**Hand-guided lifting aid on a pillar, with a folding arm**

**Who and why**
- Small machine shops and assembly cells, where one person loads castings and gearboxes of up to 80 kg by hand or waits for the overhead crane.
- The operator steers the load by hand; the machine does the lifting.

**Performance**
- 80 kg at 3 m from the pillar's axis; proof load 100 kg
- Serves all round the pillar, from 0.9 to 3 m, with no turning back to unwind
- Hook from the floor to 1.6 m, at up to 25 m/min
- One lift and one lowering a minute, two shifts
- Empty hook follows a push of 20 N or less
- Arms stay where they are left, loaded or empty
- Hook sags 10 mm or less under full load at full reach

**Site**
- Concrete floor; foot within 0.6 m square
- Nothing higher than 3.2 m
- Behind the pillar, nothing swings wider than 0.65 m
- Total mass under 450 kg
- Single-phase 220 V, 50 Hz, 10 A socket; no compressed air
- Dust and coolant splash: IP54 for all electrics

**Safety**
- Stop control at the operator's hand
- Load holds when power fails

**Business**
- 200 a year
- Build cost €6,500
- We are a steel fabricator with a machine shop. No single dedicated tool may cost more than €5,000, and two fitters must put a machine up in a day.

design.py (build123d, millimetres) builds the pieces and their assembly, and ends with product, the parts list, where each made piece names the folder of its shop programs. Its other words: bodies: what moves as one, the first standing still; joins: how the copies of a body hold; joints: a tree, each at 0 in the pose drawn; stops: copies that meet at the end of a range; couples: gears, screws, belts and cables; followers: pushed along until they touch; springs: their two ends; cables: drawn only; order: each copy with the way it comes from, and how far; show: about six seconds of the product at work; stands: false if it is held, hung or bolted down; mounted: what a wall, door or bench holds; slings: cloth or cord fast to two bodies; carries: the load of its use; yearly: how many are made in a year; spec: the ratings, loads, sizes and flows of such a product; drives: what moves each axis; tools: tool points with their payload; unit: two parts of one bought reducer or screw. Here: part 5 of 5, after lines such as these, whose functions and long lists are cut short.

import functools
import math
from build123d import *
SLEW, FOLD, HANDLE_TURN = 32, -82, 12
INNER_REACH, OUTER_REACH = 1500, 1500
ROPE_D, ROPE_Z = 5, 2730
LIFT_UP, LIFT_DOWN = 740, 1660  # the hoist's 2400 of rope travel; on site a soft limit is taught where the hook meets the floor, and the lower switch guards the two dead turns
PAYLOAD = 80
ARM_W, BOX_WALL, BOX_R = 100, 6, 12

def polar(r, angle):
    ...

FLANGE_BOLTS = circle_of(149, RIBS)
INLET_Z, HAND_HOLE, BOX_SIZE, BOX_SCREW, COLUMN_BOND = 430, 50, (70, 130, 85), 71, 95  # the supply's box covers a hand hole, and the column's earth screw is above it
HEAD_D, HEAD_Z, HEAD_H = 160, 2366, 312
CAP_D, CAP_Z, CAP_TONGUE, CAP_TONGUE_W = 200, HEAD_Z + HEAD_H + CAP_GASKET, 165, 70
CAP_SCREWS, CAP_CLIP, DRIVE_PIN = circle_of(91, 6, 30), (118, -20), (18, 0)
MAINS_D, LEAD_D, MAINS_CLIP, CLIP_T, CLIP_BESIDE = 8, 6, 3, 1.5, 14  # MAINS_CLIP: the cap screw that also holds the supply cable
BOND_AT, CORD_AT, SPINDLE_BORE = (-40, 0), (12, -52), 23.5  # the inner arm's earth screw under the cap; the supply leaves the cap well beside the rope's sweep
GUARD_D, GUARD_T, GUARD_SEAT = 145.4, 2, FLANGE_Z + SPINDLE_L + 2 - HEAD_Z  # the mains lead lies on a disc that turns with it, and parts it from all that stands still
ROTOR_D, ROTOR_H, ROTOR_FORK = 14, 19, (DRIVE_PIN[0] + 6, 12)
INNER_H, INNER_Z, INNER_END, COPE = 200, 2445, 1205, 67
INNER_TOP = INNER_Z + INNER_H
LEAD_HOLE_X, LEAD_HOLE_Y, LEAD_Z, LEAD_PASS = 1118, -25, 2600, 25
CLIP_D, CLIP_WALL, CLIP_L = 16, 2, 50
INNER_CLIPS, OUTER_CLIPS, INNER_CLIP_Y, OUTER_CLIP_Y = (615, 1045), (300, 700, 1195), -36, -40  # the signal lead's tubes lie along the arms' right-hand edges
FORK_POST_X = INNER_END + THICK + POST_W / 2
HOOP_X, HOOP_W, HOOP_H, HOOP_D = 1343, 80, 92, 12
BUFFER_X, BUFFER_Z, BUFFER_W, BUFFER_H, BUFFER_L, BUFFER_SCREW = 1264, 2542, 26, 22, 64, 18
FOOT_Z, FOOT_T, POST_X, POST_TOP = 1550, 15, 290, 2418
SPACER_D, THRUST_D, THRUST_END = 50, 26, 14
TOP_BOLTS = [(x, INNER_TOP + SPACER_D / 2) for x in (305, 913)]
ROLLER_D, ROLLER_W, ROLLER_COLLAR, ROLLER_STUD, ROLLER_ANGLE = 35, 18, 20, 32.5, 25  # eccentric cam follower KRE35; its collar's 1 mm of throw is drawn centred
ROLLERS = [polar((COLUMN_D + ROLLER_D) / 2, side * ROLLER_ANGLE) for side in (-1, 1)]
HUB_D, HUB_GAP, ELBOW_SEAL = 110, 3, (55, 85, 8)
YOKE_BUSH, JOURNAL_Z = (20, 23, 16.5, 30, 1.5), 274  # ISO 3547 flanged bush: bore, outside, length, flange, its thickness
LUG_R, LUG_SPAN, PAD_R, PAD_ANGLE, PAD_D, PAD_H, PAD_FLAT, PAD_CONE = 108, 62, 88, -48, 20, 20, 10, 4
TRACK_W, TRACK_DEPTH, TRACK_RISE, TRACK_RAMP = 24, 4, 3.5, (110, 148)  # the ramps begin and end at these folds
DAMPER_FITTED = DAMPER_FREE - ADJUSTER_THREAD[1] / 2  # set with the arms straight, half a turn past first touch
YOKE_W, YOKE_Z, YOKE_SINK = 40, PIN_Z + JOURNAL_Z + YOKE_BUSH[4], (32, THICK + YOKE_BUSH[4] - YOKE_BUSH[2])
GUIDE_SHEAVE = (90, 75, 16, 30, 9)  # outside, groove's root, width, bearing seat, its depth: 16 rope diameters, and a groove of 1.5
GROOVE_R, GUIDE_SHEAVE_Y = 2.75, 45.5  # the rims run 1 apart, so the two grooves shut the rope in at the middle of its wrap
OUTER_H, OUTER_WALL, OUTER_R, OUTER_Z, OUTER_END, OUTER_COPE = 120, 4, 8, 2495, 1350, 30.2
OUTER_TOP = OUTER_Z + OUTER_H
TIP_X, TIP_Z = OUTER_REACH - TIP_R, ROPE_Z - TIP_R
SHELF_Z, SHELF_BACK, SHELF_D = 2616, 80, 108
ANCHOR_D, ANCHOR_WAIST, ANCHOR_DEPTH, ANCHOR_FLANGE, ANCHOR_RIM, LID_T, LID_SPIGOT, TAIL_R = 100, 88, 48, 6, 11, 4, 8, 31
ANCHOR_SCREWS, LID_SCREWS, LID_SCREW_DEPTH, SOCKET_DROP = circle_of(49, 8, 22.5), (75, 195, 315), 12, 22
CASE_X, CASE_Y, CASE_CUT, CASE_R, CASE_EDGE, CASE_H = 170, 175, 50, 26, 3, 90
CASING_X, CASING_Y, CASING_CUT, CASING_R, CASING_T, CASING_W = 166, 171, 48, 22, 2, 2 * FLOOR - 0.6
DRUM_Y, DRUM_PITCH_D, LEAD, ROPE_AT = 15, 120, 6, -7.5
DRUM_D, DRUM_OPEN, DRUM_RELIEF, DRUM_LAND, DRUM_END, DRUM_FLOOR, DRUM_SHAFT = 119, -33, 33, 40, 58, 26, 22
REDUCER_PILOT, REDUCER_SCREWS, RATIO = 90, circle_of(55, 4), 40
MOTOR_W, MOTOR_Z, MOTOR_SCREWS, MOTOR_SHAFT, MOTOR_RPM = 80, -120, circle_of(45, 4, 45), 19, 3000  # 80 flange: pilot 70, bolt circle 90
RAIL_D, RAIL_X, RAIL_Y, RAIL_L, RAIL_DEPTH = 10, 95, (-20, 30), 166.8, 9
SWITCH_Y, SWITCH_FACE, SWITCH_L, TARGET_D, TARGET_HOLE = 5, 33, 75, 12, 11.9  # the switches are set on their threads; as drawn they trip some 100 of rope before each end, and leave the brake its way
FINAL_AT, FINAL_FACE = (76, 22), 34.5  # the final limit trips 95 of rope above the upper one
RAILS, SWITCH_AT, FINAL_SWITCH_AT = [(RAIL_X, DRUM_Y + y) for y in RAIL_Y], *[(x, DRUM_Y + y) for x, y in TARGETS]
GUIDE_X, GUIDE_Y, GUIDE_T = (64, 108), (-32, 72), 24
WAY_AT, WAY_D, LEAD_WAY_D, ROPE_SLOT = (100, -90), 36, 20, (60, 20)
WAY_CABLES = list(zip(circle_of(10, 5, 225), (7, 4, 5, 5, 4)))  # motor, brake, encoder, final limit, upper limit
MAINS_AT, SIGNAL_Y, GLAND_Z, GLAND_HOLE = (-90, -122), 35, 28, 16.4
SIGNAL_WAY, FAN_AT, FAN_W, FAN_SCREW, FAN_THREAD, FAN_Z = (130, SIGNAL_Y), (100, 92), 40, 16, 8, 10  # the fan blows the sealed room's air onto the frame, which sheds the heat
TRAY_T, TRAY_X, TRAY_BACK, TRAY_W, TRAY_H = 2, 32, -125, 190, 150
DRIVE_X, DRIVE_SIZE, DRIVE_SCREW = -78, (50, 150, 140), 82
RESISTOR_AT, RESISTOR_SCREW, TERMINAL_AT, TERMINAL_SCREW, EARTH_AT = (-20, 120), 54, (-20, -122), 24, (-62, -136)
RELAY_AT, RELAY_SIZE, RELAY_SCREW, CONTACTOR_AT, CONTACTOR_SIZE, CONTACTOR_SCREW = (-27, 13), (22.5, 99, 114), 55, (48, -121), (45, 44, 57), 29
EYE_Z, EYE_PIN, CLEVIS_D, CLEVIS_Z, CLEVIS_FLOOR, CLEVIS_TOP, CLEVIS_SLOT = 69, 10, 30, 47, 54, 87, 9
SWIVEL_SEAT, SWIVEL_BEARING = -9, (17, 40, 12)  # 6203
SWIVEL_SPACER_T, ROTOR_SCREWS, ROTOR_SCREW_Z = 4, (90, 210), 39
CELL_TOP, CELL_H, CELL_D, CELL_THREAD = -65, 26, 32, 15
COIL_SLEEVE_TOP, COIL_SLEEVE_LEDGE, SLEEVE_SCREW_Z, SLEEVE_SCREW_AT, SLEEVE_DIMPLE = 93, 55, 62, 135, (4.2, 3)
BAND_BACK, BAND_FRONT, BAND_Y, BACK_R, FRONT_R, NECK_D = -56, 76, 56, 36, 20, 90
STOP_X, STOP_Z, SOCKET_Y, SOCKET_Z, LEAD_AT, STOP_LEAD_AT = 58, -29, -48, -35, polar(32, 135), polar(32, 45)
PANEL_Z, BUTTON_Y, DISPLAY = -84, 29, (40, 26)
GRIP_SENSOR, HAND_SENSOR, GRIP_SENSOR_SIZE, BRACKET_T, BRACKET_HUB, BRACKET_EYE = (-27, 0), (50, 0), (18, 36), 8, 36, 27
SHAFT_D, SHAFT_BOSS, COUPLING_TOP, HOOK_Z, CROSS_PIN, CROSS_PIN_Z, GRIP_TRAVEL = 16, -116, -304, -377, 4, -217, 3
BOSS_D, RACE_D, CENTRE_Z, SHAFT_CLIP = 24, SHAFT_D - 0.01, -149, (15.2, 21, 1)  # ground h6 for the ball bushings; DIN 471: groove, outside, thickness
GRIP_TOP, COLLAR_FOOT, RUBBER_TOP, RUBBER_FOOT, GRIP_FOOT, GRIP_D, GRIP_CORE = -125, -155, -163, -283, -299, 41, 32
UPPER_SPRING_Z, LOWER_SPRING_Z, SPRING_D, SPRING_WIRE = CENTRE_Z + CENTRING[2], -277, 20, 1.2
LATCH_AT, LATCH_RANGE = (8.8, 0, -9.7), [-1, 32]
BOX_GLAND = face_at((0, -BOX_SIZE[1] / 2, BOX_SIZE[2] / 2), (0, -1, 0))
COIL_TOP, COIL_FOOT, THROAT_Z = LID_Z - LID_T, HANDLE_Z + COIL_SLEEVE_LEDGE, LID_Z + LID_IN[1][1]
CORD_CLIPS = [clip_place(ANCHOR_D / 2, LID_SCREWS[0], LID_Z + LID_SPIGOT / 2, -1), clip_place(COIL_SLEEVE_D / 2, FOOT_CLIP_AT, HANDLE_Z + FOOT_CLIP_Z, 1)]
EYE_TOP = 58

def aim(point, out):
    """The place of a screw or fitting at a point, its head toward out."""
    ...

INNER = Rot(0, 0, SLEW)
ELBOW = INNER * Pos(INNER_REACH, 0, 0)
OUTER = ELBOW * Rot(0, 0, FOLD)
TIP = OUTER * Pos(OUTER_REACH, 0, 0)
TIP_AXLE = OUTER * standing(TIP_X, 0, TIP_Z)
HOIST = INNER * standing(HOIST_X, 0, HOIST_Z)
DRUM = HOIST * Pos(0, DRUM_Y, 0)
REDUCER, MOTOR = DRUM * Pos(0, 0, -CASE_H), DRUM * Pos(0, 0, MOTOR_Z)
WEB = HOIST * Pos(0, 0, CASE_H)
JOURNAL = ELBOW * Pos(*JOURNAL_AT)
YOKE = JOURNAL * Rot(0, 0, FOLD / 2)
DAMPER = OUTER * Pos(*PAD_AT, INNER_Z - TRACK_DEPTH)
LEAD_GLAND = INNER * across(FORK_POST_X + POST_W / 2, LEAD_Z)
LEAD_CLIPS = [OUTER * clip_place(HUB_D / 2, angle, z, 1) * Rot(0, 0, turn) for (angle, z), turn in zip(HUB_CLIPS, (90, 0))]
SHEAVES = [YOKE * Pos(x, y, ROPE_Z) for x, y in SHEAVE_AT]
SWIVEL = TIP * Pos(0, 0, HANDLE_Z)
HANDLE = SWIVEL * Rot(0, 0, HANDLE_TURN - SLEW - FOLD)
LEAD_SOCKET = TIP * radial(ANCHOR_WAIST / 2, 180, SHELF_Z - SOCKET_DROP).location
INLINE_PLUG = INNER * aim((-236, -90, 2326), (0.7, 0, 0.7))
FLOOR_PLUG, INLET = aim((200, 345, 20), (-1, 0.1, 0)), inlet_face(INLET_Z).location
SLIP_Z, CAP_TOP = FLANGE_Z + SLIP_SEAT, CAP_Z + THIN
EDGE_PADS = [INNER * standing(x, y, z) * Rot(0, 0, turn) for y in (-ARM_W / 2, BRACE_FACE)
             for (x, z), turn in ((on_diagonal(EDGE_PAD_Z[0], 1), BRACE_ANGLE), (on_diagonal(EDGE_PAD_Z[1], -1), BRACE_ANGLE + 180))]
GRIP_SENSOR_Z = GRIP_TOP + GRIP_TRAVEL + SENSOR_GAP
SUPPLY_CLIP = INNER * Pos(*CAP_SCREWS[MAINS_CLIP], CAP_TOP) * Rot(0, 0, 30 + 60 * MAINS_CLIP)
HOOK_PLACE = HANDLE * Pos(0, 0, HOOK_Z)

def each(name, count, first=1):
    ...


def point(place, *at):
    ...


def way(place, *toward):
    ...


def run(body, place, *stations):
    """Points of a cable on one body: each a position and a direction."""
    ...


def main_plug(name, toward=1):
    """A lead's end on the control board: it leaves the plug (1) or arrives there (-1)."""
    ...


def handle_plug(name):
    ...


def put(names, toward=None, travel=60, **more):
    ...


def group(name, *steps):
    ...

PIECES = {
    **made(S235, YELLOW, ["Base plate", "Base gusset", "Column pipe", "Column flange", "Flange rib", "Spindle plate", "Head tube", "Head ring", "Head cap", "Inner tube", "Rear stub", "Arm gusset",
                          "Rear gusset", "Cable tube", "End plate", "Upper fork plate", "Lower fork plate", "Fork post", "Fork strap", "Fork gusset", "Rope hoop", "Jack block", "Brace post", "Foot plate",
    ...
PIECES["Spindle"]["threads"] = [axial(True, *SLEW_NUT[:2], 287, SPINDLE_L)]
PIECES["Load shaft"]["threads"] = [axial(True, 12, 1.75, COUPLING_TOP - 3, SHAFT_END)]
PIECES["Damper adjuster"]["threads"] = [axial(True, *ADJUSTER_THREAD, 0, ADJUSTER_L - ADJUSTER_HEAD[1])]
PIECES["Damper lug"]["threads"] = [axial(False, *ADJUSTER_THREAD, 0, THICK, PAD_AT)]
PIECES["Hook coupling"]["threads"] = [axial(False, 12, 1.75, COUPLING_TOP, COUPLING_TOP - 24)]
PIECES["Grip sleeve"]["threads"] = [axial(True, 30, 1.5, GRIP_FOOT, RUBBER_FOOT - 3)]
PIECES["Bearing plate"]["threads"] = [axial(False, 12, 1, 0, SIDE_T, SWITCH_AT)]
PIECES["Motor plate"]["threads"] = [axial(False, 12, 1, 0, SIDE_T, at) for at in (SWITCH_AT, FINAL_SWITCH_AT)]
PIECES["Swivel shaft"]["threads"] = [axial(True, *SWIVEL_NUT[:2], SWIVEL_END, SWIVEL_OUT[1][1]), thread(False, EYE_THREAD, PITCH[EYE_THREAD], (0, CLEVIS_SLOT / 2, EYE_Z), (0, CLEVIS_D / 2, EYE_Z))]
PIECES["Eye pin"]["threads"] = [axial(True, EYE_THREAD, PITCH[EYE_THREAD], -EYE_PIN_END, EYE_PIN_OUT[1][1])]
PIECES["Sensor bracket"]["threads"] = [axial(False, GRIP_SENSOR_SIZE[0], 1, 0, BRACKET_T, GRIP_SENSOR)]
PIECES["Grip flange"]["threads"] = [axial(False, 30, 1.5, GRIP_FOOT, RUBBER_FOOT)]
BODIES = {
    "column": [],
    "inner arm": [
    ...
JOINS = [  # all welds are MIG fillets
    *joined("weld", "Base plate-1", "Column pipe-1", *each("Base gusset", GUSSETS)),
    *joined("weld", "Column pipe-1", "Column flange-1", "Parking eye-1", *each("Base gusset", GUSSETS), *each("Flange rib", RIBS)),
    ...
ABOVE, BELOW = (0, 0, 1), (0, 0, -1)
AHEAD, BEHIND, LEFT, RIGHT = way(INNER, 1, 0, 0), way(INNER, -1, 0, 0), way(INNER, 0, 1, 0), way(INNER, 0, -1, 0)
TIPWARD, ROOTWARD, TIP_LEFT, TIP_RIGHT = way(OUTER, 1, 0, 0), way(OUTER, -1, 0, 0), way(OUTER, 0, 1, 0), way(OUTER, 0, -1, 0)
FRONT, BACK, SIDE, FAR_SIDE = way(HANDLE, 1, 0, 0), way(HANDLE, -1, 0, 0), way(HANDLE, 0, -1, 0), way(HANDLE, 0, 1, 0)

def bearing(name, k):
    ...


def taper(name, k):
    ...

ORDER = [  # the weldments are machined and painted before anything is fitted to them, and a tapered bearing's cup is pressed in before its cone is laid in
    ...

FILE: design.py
    put("Parking eye-1", (1, 0, 0)), put(each("Anchor stud", 8), ABOVE, 80), put(each("Anchor washer", 8), ABOVE), put(each("Anchor nut", 8), ABOVE),
    group("spindle", put("Spindle-1"), put("Spindle plate-1", ABOVE, 320), put(each("Spindle screw, thread lock", 8), BELOW)),
    put("@spindle", ABOVE), *[put(f"{name}-{k + 1}", path=[[0, 0, -45], [2 * x, 2 * y, 0]]) for k, (x, y) in enumerate(FLANGE_BOLTS) for name in ("Flange washer", "Flange bolt")],
    group("inner arm", put("Head tube-1"), put("Inner tube-1", AHEAD), put("Rear stub-1", BEHIND), put("Head ring-1", ABOVE), put(["Arm gusset-1", "Rear gusset-1"], BELOW), put("End plate-1", AHEAD),
          put("Fork post-1", AHEAD), put("Lower fork plate-1", AHEAD), put("Upper fork plate-1", ABOVE), put("Fork strap-1", BELOW), put([*each("Fork gusset", 2), "Jack block-1"], BELOW),
          put(["Rope hoop-1", *each("Cable tube", 2)], ABOVE), put(taper("Slew bearing", 1), BELOW), put("Slew seal-1", BELOW)),
    put("@inner arm", ABOVE, 320), put(taper("Slew bearing", 2), ABOVE, 100), put("Slew tab washer-1", ABOVE, 80), put("Slew lock nut-1", ABOVE, 80),
    put(["Mains slip ring stator-1", "Mains slip ring rotor-1"], ABOVE, 100), put(each("Slip ring screw", 3), ABOVE),  # its lead hangs down the pipe, and is drawn out through the hand hole
    put("Lead guard-1", ABOVE),
    group("supply box", put("Supply box-1"), put("Cable gland-4", (0, -1, 0))), put("@supply box", (0, 1, 0)), put("Earth lug-2", (0, 1, 0)),
    put([*each("Box screw", 2), "Earth screw-2"], (0, 1, 0)), put("Cable gland-1", BELOW), put("Mains plug-1", ABOVE),
    put("Cap gasket-1", ABOVE), group("cap", put("Head cap-1"), put("Earth lug-3", BELOW), put("Cap earth screw-1", BELOW)), put("@cap", ABOVE), put("Supply clip-1", ABOVE), put([*each("Cap screw", 6), "Slip ring drive screw-1"], ABOVE),
    put(each("Grommet", 2), ABOVE, 20), put("Cable gland-5", AHEAD, 20), put("Cable clip-1", ABOVE), put("Clip bolt-1", ABOVE), put("Clip nut-1", BELOW, 20),
    put("Buffer-1", RIGHT), put("Buffer-2", LEFT), put(each("Buffer screw", 2), RIGHT), put(each("Buffer screw", 2, 3), LEFT),
    group("foot", put("Foot plate-1"), put("Foot back-1", ABOVE), put("Foot gusset-1", ABOVE), put(["Roller stud-1", "Roller-1"], BELOW), put(["Roller stud-2", "Roller-2"], BELOW),
          put(each("Roller washer", 2), ABOVE), put(each("Roller nut", 2), ABOVE), put("Roller guard-1", BELOW), put(each("Guard screw", 3), BELOW), group("post", put("Brace post-1"), put(each("Post bush", 3), RIGHT, 120)), put("@post", AHEAD), put(each("Foot screw", 4), BEHIND, 30)),
    put("Brace plate-2", LEFT), put(["Thrust pin-1", *each("Brace spacer", 2), *each("Brace bush", 2)], RIGHT, 120), put("@foot", path=[[20 * v for v in AHEAD], [250 * v for v in RIGHT]]), put("Brace plate-1", RIGHT),
    put(each("Brace washer", 7), RIGHT), put(each("Brace bolt", 7), RIGHT, 160), put(each("Brace washer", 7, 8), LEFT), put(each("Brace nut", 7), LEFT), put("Jack lock nut-1", AHEAD, 20), put("Jack screw-1", AHEAD, 45),
    *[put(f"Edge pad-{k + 1}", way(place, 0, -1, 0), 20) for k, place in enumerate(EDGE_PADS)], put("Bolt pad-1", RIGHT), put("Bolt pad-2", LEFT), put("Foot pad-1", BELOW),
    group("outer arm", put("Elbow hub-1"), put("Outer tube-1", TIPWARD), put("Damper lug-1", TIPWARD), put("Root gusset-1", TIPWARD, 200), put("Root strap-1", BELOW), put("Tube cap-1", TIPWARD), put("Nose cheek-1", TIP_RIGHT),
          put("Nose cheek-2", TIP_LEFT), put(["Nose shelf-1", "Nose front-1"], TIPWARD, 100), put([*each("Cable tube", 3, 3), "Rope keeper-1"], ABOVE),
          put(taper("Elbow bearing", 1), BELOW), put(taper("Elbow bearing", 2), ABOVE), put("Elbow seal-1", BELOW), put("Elbow seal-2", ABOVE), put("Elbow spacer-1", BELOW),
          *[put(f"{name}-{k + 1}", way(place, 0, 0, 1), 20) for k, place in enumerate(LEAD_CLIPS) for name in ("Hub clip", "Hub clip screw")]),
    put("@outer arm", TIPWARD, 250), put("Elbow pin-1", BELOW, 300), put(each("Keeper screw, thread lock", 2), BELOW), put("Elbow sleeve-1", ABOVE, 90), put("Elbow tab washer-1", ABOVE), put("Elbow lock nut-1", ABOVE),
    put("Damper pad-1", ABOVE), put("Damper spring-1", ABOVE), put("Damper lock nut-1", path=[[0, 0, 18.5], [60 * v for v in TIP_RIGHT]]), put("Damper adjuster-1", ABOVE),
    group("yoke", put("Sheave yoke-1"), put("Yoke bush-1", BELOW)), put("@yoke", ABOVE), put("Yoke circlip-1", ABOVE, 10), put(each("Sheave riser", 2), ABOVE),
    *[step for k in (1, 2) for step in (group(f"elbow sheave {k}", put(f"Elbow sheave-{k}"), put(bearing("Sheave bearing", k), BELOW), put(f"Sheave circlip-{k}", BELOW, 10)), put(f"@elbow sheave {k}", ABOVE))],
    put(each("Sheave bolt", 2), ABOVE),
    put("Coil anchor-1", BELOW, 20), put(each("Anchor screw", 8), ABOVE, 30), put("Panel socket-1", ROOTWARD, 30), put("Lead plug-1", ROOTWARD, 20),
    group("anchor lid", put("Anchor lid-1"), put("Strain relief-1", BELOW)), put("@anchor lid", BELOW), put("Cord clip-1", way(TIP * CORD_CLIPS[0], 0, 0, 1), 20),
    *[put(f"Lid screw-{k + 1}", way(TIP, *polar(1, a), 0), 20) for k, a in enumerate(LID_SCREWS)],
    group("tip sheave", put("Tip sheave-1"), put(bearing("Tip bearing", 1), TIP_LEFT), put(bearing("Tip bearing", 2), TIP_LEFT), put("Tip sheave circlip-1", TIP_LEFT, 10), put("Tip spacer-1", TIP_RIGHT), put("Tip spacer-2", TIP_LEFT)),
    put("@tip sheave", path=[[85 * v for v in ROOTWARD], [0, 0, 130]]), put("Tip pin-1", TIP_RIGHT, 130), put("Tip shim-1", TIP_LEFT, 10), put("Circlip-1", TIP_LEFT, 10),
    group("hoist", put("Motor plate-1"), group("bridge", put("Hoist bridge-1"), put(each("Frame dowel", 2), LEFT), put(each("Frame dowel", 2, 3), RIGHT)), put("@bridge", RIGHT),
          put(each("Frame bar", 4), RIGHT), put([*each("Bridge screw", 3), *each("Bar screw", 4)], LEFT), put(["Reducer case-1", "Reducer output-1", "Reducer input-1"], LEFT, 200), put(each("Reducer screw, thread lock", 4), LEFT),
          group("motor", put(["Motor stator-1", "Motor rotor-1", "Motor brake-1", "Motor encoder-1"]), put("Motor key-1", AHEAD, 20)), put("@motor", LEFT), put(each("Motor screw, thread lock", 4), LEFT),
          put("Drum key-1", AHEAD, 20), group("shroud", put("Shroud foot-1"), put("Drum shroud-1", RIGHT)), put("@shroud", RIGHT, 150), put(each("Shroud screw, thread lock", 4), RIGHT), put(each("Guide rail", 2), RIGHT),
          group("drum and guide", put("Drum-1"), put("Rope retainer-1", BEHIND), put(each("Retainer lock washer", 2), BEHIND), put(each("Retainer screw", 2), BEHIND), put(bearing("Drum bearing", 1), RIGHT),
                group("guide", put("Rope guide-1"), put("Guide follower-1", BEHIND), put(each("Switch target", 2), RIGHT)), put("@guide", AHEAD)),
          put("@drum and guide", RIGHT, 150), put("End washer-1", RIGHT), put("Drum screw, thread lock-1", RIGHT),
          group("bearing plate", put("Bearing plate-1"), put("Bearing seat-1", LEFT), put(each("Seat screw", 4), RIGHT)),
          put("@bearing plate", RIGHT), put([*each("Bridge screw", 3, 4), *each("Bar screw", 4, 5)], RIGHT),
          put(["Limit switch-1", "Limit switch-3"], LEFT, 80), put(["Switch nut-1", "Switch nut-3"], LEFT), put("Limit switch-2", RIGHT, 80), put("Switch nut-2", RIGHT),
          put(["Motor cable entry-1", "Supply cable entry-1", "Lead entry-1", *each("Fan spacer", 4)], RIGHT), put("Motor cable entry-2", LEFT),
          put(["Mount block-1", "Wear ring-1", "Cable gland-3"], AHEAD), put([*each("Block screw", 4), *each("Wear ring screw", 2)], AHEAD, 70),
          group("lower casing", put("Lower casing-1"), put("Cable gland-2", BELOW), put("Gland nut-1", ABOVE)), put("@lower casing", BELOW, 190), put("Upper casing-1", ABOVE, 190),
          put(each("Casing screw, thread lock", 4), ABOVE), put(each("Casing screw, thread lock", 4, 5), BELOW),
          group("electrics", put("Electrics tray-1"), put(each("Standoff", 4), BEHIND, 20), put("Power supply-1", BEHIND), put(each("Supply screw", 2), AHEAD), put("Control board-1", AHEAD),
                put(each("Board screw", 4), AHEAD)),
          put("@electrics", RIGHT), put(each("Tray screw, thread lock", 4), RIGHT), put(["Servo drive-1", "Safety relay-1", "Contactor-1", "Braking resistor-1", "Mains breaker-1", "Earth lug-1", "Fan-1"], RIGHT, 160),
          put([*each("Fitting screw, thread lock", 10), "Earth screw-1", *each("Fan screw", 4)], RIGHT),
          put(["Cover gasket-1", *each("Cover spacer", 4)], RIGHT, 170), put(["Cover gasket-2", *each("Cover spacer", 4, 5)], LEFT, 200), put("Hoist cover-1", RIGHT, 200), put("Hoist cover-2", LEFT, 200),
          put(each("Cover washer", 4), RIGHT), put(each("Cover screw", 4), RIGHT), put(each("Cover washer", 4, 5), LEFT), put(each("Cover screw", 4, 5), LEFT)),
    put("@hoist", BEHIND, 80), put(each("Mount screw, thread lock", 2), RIGHT), put(each("Mount screw, thread lock", 2, 3), LEFT), put("Inline plug-1", BELOW),
    group("handle",
          group("upper shell", put("Upper shell-1"), put(each("Shell insert", 4), BELOW), put("Stop button-1", FRONT), put("Stop button nut-1", BACK, 24), put("Side socket-1", SIDE), put("Panel nut-3", FAR_SIDE, 14)),
          put("@upper shell"), put("Swivel housing-1", BELOW), put(each("Top screw", 4), ABOVE), put(["Signal slip ring rotor-1", "Signal slip ring stator-1"], ABOVE), put("Swivel shaft-1", ABOVE, 110),
          put(bearing("Swivel bearing", 2), BELOW), put(bearing("Swivel bearing", 1), BELOW), put("Swivel spacer-1", BELOW), put("Swivel tab washer-1", BELOW), put("Swivel nut, thread lock-1", BELOW),
          group("load cell", put("Swivel retainer-1"), put("Load cell-1", BELOW), put("Upper stud lock screw-1", BACK, 30)), put("@load cell", BELOW),
          *[put(f"Rotor screw-{k + 1}", way(TIP, *polar(1, a), 0), 20) for k, a in enumerate(ROTOR_SCREWS)],
          put(each("Swivel screw, thread lock", 4), BELOW), put("Load shaft-1", BELOW), put("Lower stud lock screw-1", FRONT, 20),
          group("grip sensor", put("Sensor bracket-1"), put("Grip sensor-1", ABOVE), put("Sensor nut-1", ABOVE)), put("@grip sensor", BELOW, 250), put("Bracket screw-1", FRONT, 20),
          group("band", put("Handle band-1"), put(["Display-1", *each("Push button", 2)], FRONT), put(each("Panel nut", 2), BACK, 20), put("Handle board-1", ABOVE)), put("@band", BELOW, 280),
          group("lower shell", put("Lower shell-1"), put("Hand sensor-1", ABOVE), put("Switch nut-4", ABOVE), put("Switch nut-5", BELOW)), put("@lower shell", BELOW, 280), put(each("Shell screw", 4), BELOW, 90),
          put("Upper spring-1", BELOW, 220), put("Centring washer-1", BELOW, 190), put("Shaft circlip-1", BELOW, 190),
          group("grip", put("Grip sleeve-1"), put(["Grip target-1", "Ball bushing-1"], ABOVE, 70), put("Ball bushing-2", BELOW)), put("@grip", BELOW, 210), put("Cross pin-1", SIDE), put("Grip rubber-1", BELOW, 170), put("Grip flange-1", BELOW), put("Lower spring-1", BELOW),
          put("Hook coupling-1", BELOW), put("Coupling pin-1", SIDE), put(["Hook-1", "Hook latch-1"], BELOW), put(each("Hook lock screw", 2), BACK),
          put("Rope eye-1", ABOVE), put("Eye pin-1", TIP_RIGHT), put("Coil sleeve-1", ABOVE, 130), put("Sleeve screw-1", way(TIP, *polar(1, SLEEVE_SCREW_AT), 0), 30), put("Strain relief-2", ABOVE, 12),
          *[put(name, way(TIP * CORD_CLIPS[1], 0, 0, 1), 20) for name in ("Cord clip-2", "Cord clip screw-1")]),
    put("@handle", BELOW), put("Coiled cable-1", in_place="threaded"),
]

X, Y, Z, NX, NY, NZ = (1, 0, 0), (0, 1, 0), (0, 0, 1), (-1, 0, 0), (0, -1, 0), (0, 0, -1)
MOTOR_LANE, BRAKE_LANE, ENCODER_LANE, FINAL_LANE, LIMIT_LANE = [(WAY_AT[0] + x, WAY_AT[1] + y) for (x, y), _ in WAY_CABLES]
ROPE_R = DRUM_PITCH_D / 2
WOUND = run("drum", DRUM, *[((*polar(ROPE_R, 90 + 45 * k), min(ROPE_AT + LEAD * k / 8, (DRUM_RELIEF + DRUM_LAND) / 2)), (*polar(1, 180 + 45 * k), LEAD / math.pi / DRUM_PITCH_D)) for k in range(60)])
GUIDE_R = (GUIDE_SHEAVE[1] + ROPE_D) / 2
WRAP_ON, WRAP_OFF = [point(Pos(0, GUIDE_R) * arm.inverse() * SHEAVES[0], 0, 0, 0) for arm in (INNER, OUTER)]  # where the rope meets the elbow's sheave, and leaves it
ROPE = [
    *run("inner arm", DRUM, ((0, ROPE_R, ROPE_AT), X)), *run("rope guide", DRUM, ((GUIDE_X[1], ROPE_R, ROPE_AT), X)),
    *run("inner arm", INNER, ((HOOP_X, WRAP_ON[1], ROPE_Z), X), (WRAP_ON, X)), *run("sheave yoke", YOKE, ((0, GUIDE_R - GUIDE_SHEAVE_Y, ROPE_Z), X)),
    *run("outer arm", OUTER, (WRAP_OFF, X), ((TIP_X, 0, ROPE_Z), X), ((OUTER_REACH, 0, TIP_Z), NZ), ((OUTER_REACH, 0, THROAT_Z), NZ)),
    *run("rope end", SWIVEL, ((0, 0, EYE_Z + EYE_TOP), NZ))]
INNER_LEAD_Z, OUTER_LEAD_Z, OVER_SPACER = INNER_TOP + CLIP_D / 2, OUTER_TOP + CLIP_D / 2, INNER_TOP + SPACER_D + 4
ON_GUARD, IN_CLIP = HEAD_Z + GUARD_SEAT + GUARD_T + MAINS_D / 2, (CLIP_BESIDE, CLIP_T + LEAD_D / 2)

# Supply rails:
#   220 V AC, 6 A: mains plug, supply box with its 30 mA trip, slip ring in the spindle, clip, inline plug, breaker (3 x 1.0); from there to the power supply and the drive's
#     control supply, and through the contactor to the drive's power stage.
#   Earth: column, inner arm and hoist each have a lug and a screw of their own; the outer arm carries only 24 V, and is bonded by the signal lead's screen.
#   Motor phases, 17 A peak: servo drive to the stator (4 x 0.75); the encoder's lead returns to the drive; the braking resistor hangs on the drive's DC link.
#   24 V DC, 4.5 A: power supply to the control board, which feeds the brake (0.5 A), safety relay, contactor, fan, three limit switches and the handle.
#   5 V DC, 0.2 A: made on each board; on the handle's board it feeds the display and the load cell's amplifier.
# The handle's board reads load cell, grip sensor, hand sensor, buttons and side socket. It talks by RS-485 through slip ring, coiled cable and signal lead to the control board,
# which has a second RS-485 line to the drive. The drive stops by itself when that line falls silent, and at the upper and lower limit, which are wired to its over-travel inputs.
# When the cell reads less than the bare hook's weight the rope is going slack, and only lifting is allowed.
# Stop: the button's two contacts have four of the lead's eight cores, and go to the safety relay, whose own supply runs through the final limit and the resistor's thermostat.
# It takes away the brake's current and the drive's enable at once, and the drive brakes and holds; 0.3 s later it opens safe torque off and the contactor.
# It comes in again only on a reset, through the contactor's mirror contact.
# Brake: it opens only while safety relay, the board's enable relay and the drive's own brake output are all on; a 24 V suppressor lets it close in about 25 ms.
CABLES = [
    {"d": ROPE_D, "finish": "stainless steel", "through": ROPE},
    {"d": ROPE_D, "finish": "stainless steel", "through": WOUND},  # the same rope, on the drum
    {"d": MAINS_D, "finish": "black rubber", "through": run("column", FLOOR_PLUG, ((0, 0, 0), NZ)) + run(
        "column", Location(), ((330, 295, 4), (1, -1, 0)), ((385, 180, 4), NY), ((335, 125, 24), (-1, 0.2, 0.6)), ((240, 175, 120), (-1, 0.2, 1)), ((70, 178, 270), (-1, -0.1, 0.8)))
        + run("column", INLET * BOX_GLAND.location, ((0, 0, 25), NZ), ((0, 0, -10), NZ))},
    {"d": MAINS_D, "finish": "black rubber", "through": run("column", INLET, ((0, 0, 10), NZ), ((0, 0, -30), NZ)) + run("column", Location(), ((0, 0, INLET_Z + 120), Z), ((0, 0, SLIP_Z - 44), Z))},
    {"d": MAINS_D, "finish": "black rubber", "through": run(
        "inner arm", INNER, ((0, -ROTOR_D / 2, ON_GUARD), NY), ((4, -27, ON_GUARD), (0.3, -1, 0)), ((*CORD_AT, CAP_Z), Z), ((*CORD_AT, CAP_TOP), Z), ((-13, -50, 2710), NX))
        + run("inner arm", SUPPLY_CLIP, *[((x, CLIP_BESIDE, CLIP_T + MAINS_D / 2), X) for x in (-8, 8)], ((42, CLIP_BESIDE, -30), (0.15, 0, -1))) + run("inner arm", INNER, ((-132, -90, 2500), (-0.2, 0, -1)))
        + run("connector", INLINE_PLUG, ((0, 0, 68), NZ))},
    {"d": MAINS_D, "finish": "black rubber", "through": run("connector", INLINE_PLUG, ((0, 0, -68), NZ)) + run("inner arm", INNER, ((-350, -70, 2252), NX), ((-455, -35, 2370), (-0.25, 0, 1))) + run(
        "inner arm", HOIST, ((MAINS_AT[0], -CASING_Y - 30, GLAND_Z), Y), ((MAINS_AT[0], -158, GLAND_Z), Y), ((*MAINS_AT, 66), Z), ((*MAINS_AT, 98), Z), ((-58, MAINS_AT[1], 130), X), ((TERMINAL_AT[0] - 18, MAINS_AT[1], 130), X))},
    {"d": 6, "finish": "black rubber", "through": run("inner arm", WEB, ((-8, -134, 60), Z), ((14, -134, 80), X), ((36, -134, 57), NZ))},
    {"d": 6, "finish": "black rubber", "through": run("inner arm", WEB, ((60, -132, 57), Z), ((36, -130, 106), (-1, 0, 0.4)), ((-36, -126, 122), NX), ((DRIVE_X, -95, 120), Y), ((DRIVE_X, -75, 120), Y))},
    {"d": 5, "finish": "black rubber", "through": run("inner arm", WEB, ((-28, -112, 60), Z), ((-52, -112, 92), (-1, 0, 0.4)), ((DRIVE_X, -92, 100), Y), ((DRIVE_X, -75, 100), Y))},
    {"d": 5, "finish": "black rubber", "through": run("inner arm", WEB, ((-12, -118, 60), Z), ((-6, -112, 98), (0.4, 0.5, 1)), ((15, -84, 116), Y), ((15, -64.5, 116), Y))},

    {"d": 3, "finish": "green plastic", "through": run("inner arm", WEB, ((-38, EARTH_AT[1], 22), NX), ((-52, EARTH_AT[1], 12), (-0.4, 0, -1)), ((EARTH_AT[0] + 4.5, EARTH_AT[1], 2), (-1, 0, -1)))},
    {"d": 4, "finish": "black rubber", "through": run("inner arm", WEB, ((DRIVE_X + 10, 75, 60), Y), ((-50, RESISTOR_AT[1], 36), NZ), ((-50, RESISTOR_AT[1], 20), NZ))},
    {"d": 4, "finish": "red plastic", "through": run("inner arm", WEB, ((15, 38, 128.5), Z), ((15, 38, 148), Z), ((35, 38, 168), X), ((62, 38, 140), NZ)) + main_plug("24V in", -1)},
    {"d": 4, "finish": "grey plastic", "through": run("inner arm", WEB, ((DRIVE_X, 10, 142), Z), ((-45, 10, 172), X), ((35, 10, 172), X), ((66, 10, 142), NZ), ((66, -4, 76), NZ)) + main_plug("Drive", -1)},
    {"d": 6, "finish": "yellow plastic", "through": run("inner arm", WEB, ((RELAY_AT[0], -20, TRAY_T + RELAY_SIZE[2]), Z), ((0, -28, 166), X), ((38, -36, 166), X), ((64, -41, 140), NZ)) + main_plug("Safety relay", -1)},
    {"d": 4, "finish": "grey plastic", "through": main_plug("Contactor") + run("inner arm", WEB, ((60, -62, 52), (0, -1, -0.6)), ((CONTACTOR_AT[0], CONTACTOR_AT[1] + CONTACTOR_SIZE[1] / 2, 40), NY))},
    {"d": 3, "finish": "white plastic", "through": run("inner arm", WEB, ((14, RESISTOR_AT[1], 20), Z), ((46, 106, 60), (1, -1, 1)), ((64, 66, 100), (0, -1, 0.3))) + main_plug("Thermostat", -1)},
    {"d": 7, "finish": "orange plastic", "through": run("inner arm", WEB, ((DRIVE_X + 25, -55, 70), X), ((-16, -80, 70), (0.8, -1, 0)), ((32, -104, 72), X), ((64, -100, 72), X), ((*MOTOR_LANE, 40), NZ))
        + run("inner arm", HOIST, ((*MOTOR_LANE, -110), NZ)) + run("inner arm", MOTOR, ((96, -40, -75), Y), ((MOTOR_W / 2 + 14, 0, -75), NX))},
    {"d": 5, "finish": "green plastic", "through": run("inner arm", WEB, ((DRIVE_X + 25, -55, 90), X), ((-16, -76, 90), (0.8, -1, 0)), ((36, -104, 88), X), ((*ENCODER_LANE, 30), NZ))
        + run("inner arm", HOIST, ((*ENCODER_LANE, -110), NZ)) + run("inner arm", MOTOR, ((104, -44, -140), (-0.1, 1, -0.2)), ((MOTOR_W / 2 + 6, 0, -144), NX))},
    {"d": 4, "finish": "black rubber", "through": main_plug("Brake") + run("inner arm", WEB, ((76, 20, 70), NY), ((96, -60, 46), (0.3, -1, -0.7)), ((*BRAKE_LANE, 8), NZ))
        + run("inner arm", HOIST, ((*BRAKE_LANE, -110), NZ)) + run("inner arm", MOTOR, ((106, -40, -108), (-0.1, 1, -0.3)), ((MOTOR_W / 2 + 10, 0, -114), NX))},
    {"d": 4, "finish": "grey plastic", "through": main_plug("Upper limit") + run("inner arm", WEB, ((*LIMIT_LANE, 8), NZ))
        + run("inner arm", HOIST, ((*LIMIT_LANE, -100), NZ), ((RAIL_X, -30, -135), Y), ((RAIL_X, DRUM_Y + SWITCH_Y, -SWITCH_FACE - SWITCH_L), Z))},
    {"d": 5, "finish": "grey plastic", "through": main_plug("Final limit") + run("inner arm", WEB, ((*FINAL_LANE, 8), NZ))
        + run("inner arm", HOIST, ((*FINAL_LANE, -104), NZ), ((82, -10, -146), Y), ((*FINAL_SWITCH_AT, -FINAL_FACE - SWITCH_L), Z))},
    {"d": 4, "finish": "grey plastic", "through": main_plug("Lower limit") + run("inner arm", WEB, ((*SWITCH_AT, SWITCH_FACE + SWITCH_L - CASE_H), NZ))},
    {"d": 3, "finish": "black rubber", "through": main_plug("Fan") + run("inner arm", WEB, ((FAN_AT[0], FAN_AT[1] - 42, FAN_Z + 28), NZ), ((FAN_AT[0], FAN_AT[1] - FAN_W / 2, FAN_Z + 5), Y))},
    {"d": LEAD_D, "finish": "black rubber", "through": main_plug("Handle") + run("inner arm", WEB, ((*SIGNAL_WAY, 10), NZ)) + run("inner arm", HOIST, ((*SIGNAL_WAY, 50), NZ), ((152, SIGNAL_Y, GLAND_Z), X), ((CASE_X + 25, SIGNAL_Y, GLAND_Z), X))
        + run("inner arm", INNER, ((-158, -40, 2722), (0, -0.4, 1)), ((-176, -58, 2756), NX), ((-196, -70, 2726), NZ), ((-150, -62, 2696), X), ((-20, 12, 2692), X), ((CAP_CLIP[0] - 8, CAP_CLIP[1] + CLIP_BESIDE, CAP_TOP + CLIP_T + LEAD_D / 2), X),
              ((CAP_CLIP[0] + 8, CAP_CLIP[1] + CLIP_BESIDE, CAP_TOP + CLIP_T + LEAD_D / 2), X),
              *[((x, INNER_CLIP_Y, z), X) for (bolt, _), tube in zip(TOP_BOLTS, INNER_CLIPS) for x, z in ((bolt, OVER_SPACER), (tube - CLIP_L / 2, INNER_LEAD_Z), (tube + CLIP_L / 2, INNER_LEAD_Z))],
              ((LEAD_HOLE_X - 20, LEAD_HOLE_Y - 5, INNER_TOP + 19), (1, 0.25, 0)), ((LEAD_HOLE_X, LEAD_HOLE_Y, INNER_TOP - 2), NZ), ((LEAD_HOLE_X + 50, 0, LEAD_Z), X), ((FORK_POST_X, 0, LEAD_Z), X)) + run("inner arm", LEAD_GLAND, ((0, 0, 25), Z))
        + run("outer arm", OUTER, ((-98, 0, 2536), X)) + run("outer arm", LEAD_CLIPS[0], ((-8, *IN_CLIP), X), ((8, *IN_CLIP), X))
        + run("outer arm", OUTER, ((*polar(HUB_D / 2 + 6, 145), OUTER_TOP + 5), (*polar(1, 55), 0))) + run("outer arm", LEAD_CLIPS[1], ((8, *IN_CLIP), NX), ((-8, *IN_CLIP), NX))
        + run("outer arm", OUTER, ((90, 36, OUTER_LEAD_Z), (1, -0.5, 0)), ((OUTER_CLIPS[0] - CLIP_L, OUTER_CLIP_Y, OUTER_LEAD_Z), X), ((OUTER_CLIPS[2] + CLIP_L / 2, OUTER_CLIP_Y, OUTER_LEAD_Z), X), ((OUTER_END + 2, 0, OUTER_LEAD_Z), X))
        + run("outer arm", LEAD_SOCKET, ((0, 0, 41.5), NZ))},
    {"d": 3, "finish": "black rubber", "through": run("outer arm", TIP, ((12 - ANCHOR_WAIST / 2, 0, SHELF_Z - SOCKET_DROP), X), ((0, 24, SHELF_Z - 18), X), ((22, 10, SHELF_Z - 18), (0.7, -0.7, -0.2)), ((TAIL_R, 0, COIL_TOP + 11), NZ))},
    {"d": 3, "finish": "black rubber", "through": run("rope end", SWIVEL, ((TAIL_R, 0, COIL_SLEEVE_LEDGE - 11), NZ), ((21, 0, 35), NX), ((15, 0, 35), NX))},
    {"d": 3, "finish": "black rubber", "through": run("handle", HANDLE, ((*polar(24, 135), 22), (-0.4, 0.4, -0.8)), ((*LEAD_AT, 4), NZ), ((*LEAD_AT, -12), NZ), ((-18, 31, -52), NZ)) + handle_plug("Lead")},
    *[{"d": 2, "finish": "yellow plastic", "through": run(  # a twisted pair for each of the stop button's contacts
        "handle", HANDLE * Pos(side, 0, 0), ((*polar(24, 45), 22), (0.4, 0.4, -0.8)), ((*STOP_LEAD_AT, 4), NZ), ((*STOP_LEAD_AT, -10), NZ), ((29, 13, -26), (0.4, -1, -0.5)), ((STOP_X - 24, 3, STOP_Z), (0.6, -1, 0)))} for side in (-1, 1)],
    *[{"d": 3, "finish": "grey plastic", "through": run("handle", HANDLE, *stations) + handle_plug(plug)} for plug, stations in (
        ("Gripper", [((0, SOCKET_Y + 12, SOCKET_Z), (0, 0.4, -1)), ((8, -30, -70), NZ), ((26, 0, -100), Y)]),
        ("Load cell", [((0, CELL_D / 2, -83), Y)]),
        ("Grip", [((*GRIP_SENSOR, GRIP_SENSOR_Z + GRIP_SENSOR_SIZE[1]), Z), ((-16, 22, -72), (1, 0.8, 0.3))]),
        ("Hand", [((*HAND_SENSOR, GRIP_TOP + 30), Z), ((36, 14, -76), (-1, 0.8, 0.3))]),
        ("Display", [((BAND_FRONT - 10, 0, PANEL_Z), NX), ((24, 18, -88), (-1, 0.3, 0)), ((-8, 26, -96), (-1, 0.3, -0.3))]),
        ("Buttons", [((BAND_FRONT - 16, BUTTON_Y, PANEL_Z), NX), ((36, 22, -92), NX), ((6, 28, -102), NX)]),
        ("Buttons", [((BAND_FRONT - 16, -BUTTON_Y, PANEL_Z), NX), ((30, -10, -94), (-0.4, 1, 0)), ((10, 22, -104), (-1, 0.6, 0))]))],
    {"d": 3, "finish": "green plastic", "through": run("column", INLET, ((22, BOX_SIZE[1] / 2, 14), Y), ((20, COLUMN_BOND - 10, 8), (-0.3, 1, -0.4)), ((4.5, COLUMN_BOND, 2), NX))},
    {"d": 3, "finish": "green plastic", "through": run("inner arm", INNER, ((-5, 0, SLIP_Z + ROTOR_H), (-0.6, 0, 1)), ((-20, 0, CAP_Z - 8), NX), ((BOND_AT[0] + 4.5, 0, CAP_Z - 2), (-1, 0, 0.6)))},
]

MM_PER_DEGREE = math.pi * DRUM_PITCH_D / 360
BUFFER_AT = (INNER_REACH - BUFFER_X, ARM_W / 2 + BUFFER_H - 12)
FOLD_LIMIT = round(180 - math.degrees(math.atan2(BUFFER_AT[1], BUFFER_AT[0] - 1) + math.asin((ARM_W / 2 + 12) / math.hypot(BUFFER_AT[0] - 1, BUFFER_AT[1]))), 1)
MOTOR_RATED, MOTOR_PEAK, EFFICIENCY = 2.39, 7.2, 0.94


def hinge(name, on, moves, place, **more):
    return {"name": name, "type": "hinge", "on": on, "moves": moves, "at": point(place, 0, 0, 0), "axis": way(place, 0, 0, 1), **more}


product = {
    "name": "Pillar-mounted folding-arm balancing manipulator with servo rope hoist, 80 kg",
    "yearly": 200,
    "pieces": PIECES,
    "bodies": BODIES,
    "joins": JOINS,
    "joints": [
        hinge("slew", "column", "inner arm", Pos(0, 0, HEAD_Z + HEAD_H / 2), holds_by="hand"),
        hinge("elbow", "inner arm", "outer arm", ELBOW * Pos(0, 0, INNER_Z + INNER_H / 2), range=[-FOLD_LIMIT - FOLD, FOLD_LIMIT - FOLD], holds_by=["Damper pad-1", "Lower fork plate-1"]),
        {"name": "damper pad", "type": "slide", "on": "outer arm", "moves": "damper pad", "at": point(DAMPER, 0, 0, PAD_H / 2), "axis": [0, 0, 1], "range": [0, TRACK_RISE]},
        {"name": "lift", "type": "cord", "on": "outer arm", "moves": "rope end", "at": point(TIP, 0, 0, THROAT_Z), "axis": [0, 0, -1], "range": [-LIFT_UP, LIFT_DOWN]},
        hinge("swivel", "rope end", "handle", SWIVEL * Pos(0, 0, SWIVEL_SEAT - SWIVEL_BEARING[2]), holds_by="hand"),
        {"name": "grip", "type": "slide", "on": "handle", "moves": "grip", "at": point(HANDLE, 0, 0, CROSS_PIN_Z), "axis": [0, 0, 1], "range": [-GRIP_TRAVEL, GRIP_TRAVEL]},
        {"name": "centring washer", "type": "slide", "on": "handle", "moves": "centring washer", "at": point(HANDLE, 0, 0, CENTRE_Z), "axis": [0, 0, 1], "range": [0, GRIP_TRAVEL]},
        hinge("drum", "inner arm", "drum", DRUM, range=[-LIFT_DOWN / MM_PER_DEGREE, LIFT_UP / MM_PER_DEGREE]),
        hinge("motor", "inner arm", "motor rotor", MOTOR),
        {"name": "rope guide", "type": "slide", "on": "inner arm", "moves": "rope guide", "at": point(DRUM, RAIL_X, RAIL_Y[0], ROPE_AT), "axis": way(DRUM, 0, 0, 1),
         "range": [-LIFT_UP / MM_PER_DEGREE * LEAD / 360, LIFT_DOWN / MM_PER_DEGREE * LEAD / 360]},
        *[hinge(f"roller {k + 1}", "inner arm", f"roller {k + 1}", INNER * Pos(x, y, FOOT_Z - ROLLER_W / 2)) for k, (x, y) in enumerate(ROLLERS)],
        hinge("yoke", "inner arm", "sheave yoke", JOURNAL * Pos(0, 0, YOKE_Z + YOKE_BUSH[2] / 2)),
        *[hinge(f"elbow sheave {k + 1}", "sheave yoke", f"elbow sheave {k + 1}", place) for k, place in enumerate(SHEAVES)],
        hinge("tip sheave", "outer arm", "tip sheave", TIP_AXLE),
        hinge("hook latch", "handle", "hook latch", HOOK_PLACE * aim(LATCH_AT, Y), range=LATCH_RANGE, holds_by=["Hook latch-1", "Hook-1"]),  # the hook's own pin and spring are inside the unit
        hinge("connector", "inner arm", "connector", INLINE_PLUG, range=[-30, 30], slack=True),  # it hangs in the supply's loop and sways any way
    ],
    "stops": [
        {"joint": "elbow", "at": -FOLD_LIMIT - FOLD, "between": ["Outer tube-1", "Buffer-1"]}, {"joint": "elbow", "at": FOLD_LIMIT - FOLD, "between": ["Outer tube-1", "Buffer-2"]},
        *[{"joint": "grip", "at": s * GRIP_TRAVEL, "between": ["Grip sleeve-1", "Cross pin-1"]} for s in (-1, 1)],
        {"joint": "centring washer", "at": 0, "between": ["Centring washer-1", "Shaft circlip-1"]},
        *[{"joint": "hook latch", "at": at, "between": ["Hook latch-1", "Hook-1"]} for at in LATCH_RANGE],
    ],
    "couples": [
        {"follows": "lift", "drive": "drum", "ratio": -MM_PER_DEGREE, "drum": "Drum-1"},
        {"follows": "motor", "drive": "drum", "ratio": RATIO, "between": ["Reducer input-1", "Reducer output-1"], "unit": True},
        {"follows": "rope guide", "drive": "drum", "ratio": -LEAD / 360, "between": ["Guide follower-1", "Drum-1"]},
        {"follows": "yoke", "drive": "elbow", "ratio": 0.5, "cable": True},
    ],
    "followers": [{"joint": "centring washer", "between": ["Centring washer-1", "Grip sleeve-1"], "toward": -1}, {"joint": "damper pad", "between": ["Damper pad-1", "Lower fork plate-1"], "toward": -1}],
    "drives": [{"joint": "drum", "by": ["Motor stator-1", "Motor rotor-1"], "rated": round(MOTOR_RATED * RATIO * EFFICIENCY), "peak": round(MOTOR_PEAK * RATIO * EFFICIENCY), "speed": MOTOR_RPM * 6 / RATIO, "brake": True}],
    "tools": [{"on": "Hook-1", "at": point(HANDLE, 0, 0, HOOK_Z - 56), "payload_kg": PAYLOAD}],
    "carries": [{"on": ["Hook-1"], "newtons": round(PAYLOAD * 9.81)}],
    "springs": [
        {"copy": "Upper spring-1", "from": ["centring washer", point(HANDLE, 0, 0, UPPER_SPRING_Z)], "to": ["handle", point(HANDLE, 0, 0, SHAFT_BOSS)]},
        {"copy": "Lower spring-1", "from": ["handle", point(HANDLE, 0, 0, COUPLING_TOP)], "to": ["grip", point(HANDLE, 0, 0, LOWER_SPRING_Z)]},
        {"copy": "Damper spring-1", "from": ["damper pad", point(DAMPER, 0, 0, PAD_H)], "to": ["outer arm", point(DAMPER, 0, 0, PAD_H + DAMPER_FITTED)]},
    ],
    "slings": [["Coiled cable-1", "outer arm", "rope end"]],  # it is a cord that springs open and shut, from 270 to 2670 long, and never comes taut
    "cables": CABLES,
    "order": ORDER,
    "show": [
        {"move": {"grip": -GRIP_TRAVEL, "drum": -700}, "seconds": 1.7},
        {"move": {"grip": GRIP_TRAVEL, "drum": 0}, "seconds": 1.7},
        {"move": {"grip": 0, "slew": -70, "elbow": 160, "swivel": -90}, "seconds": 2},
        {"move": {"grip": -GRIP_TRAVEL, "drum": -400}, "seconds": 1},
        {"move": {"grip": 0, "slew": 0, "elbow": 0, "swivel": 0, "drum": 0}, "seconds": 2},
    ],
    "stands": False,
    "mounted": ["Base plate-1", *each("Anchor stud", 8)],
    "spec": {"grams": 390000, "volts": 220, "watts": 750, "ip": 54},
}
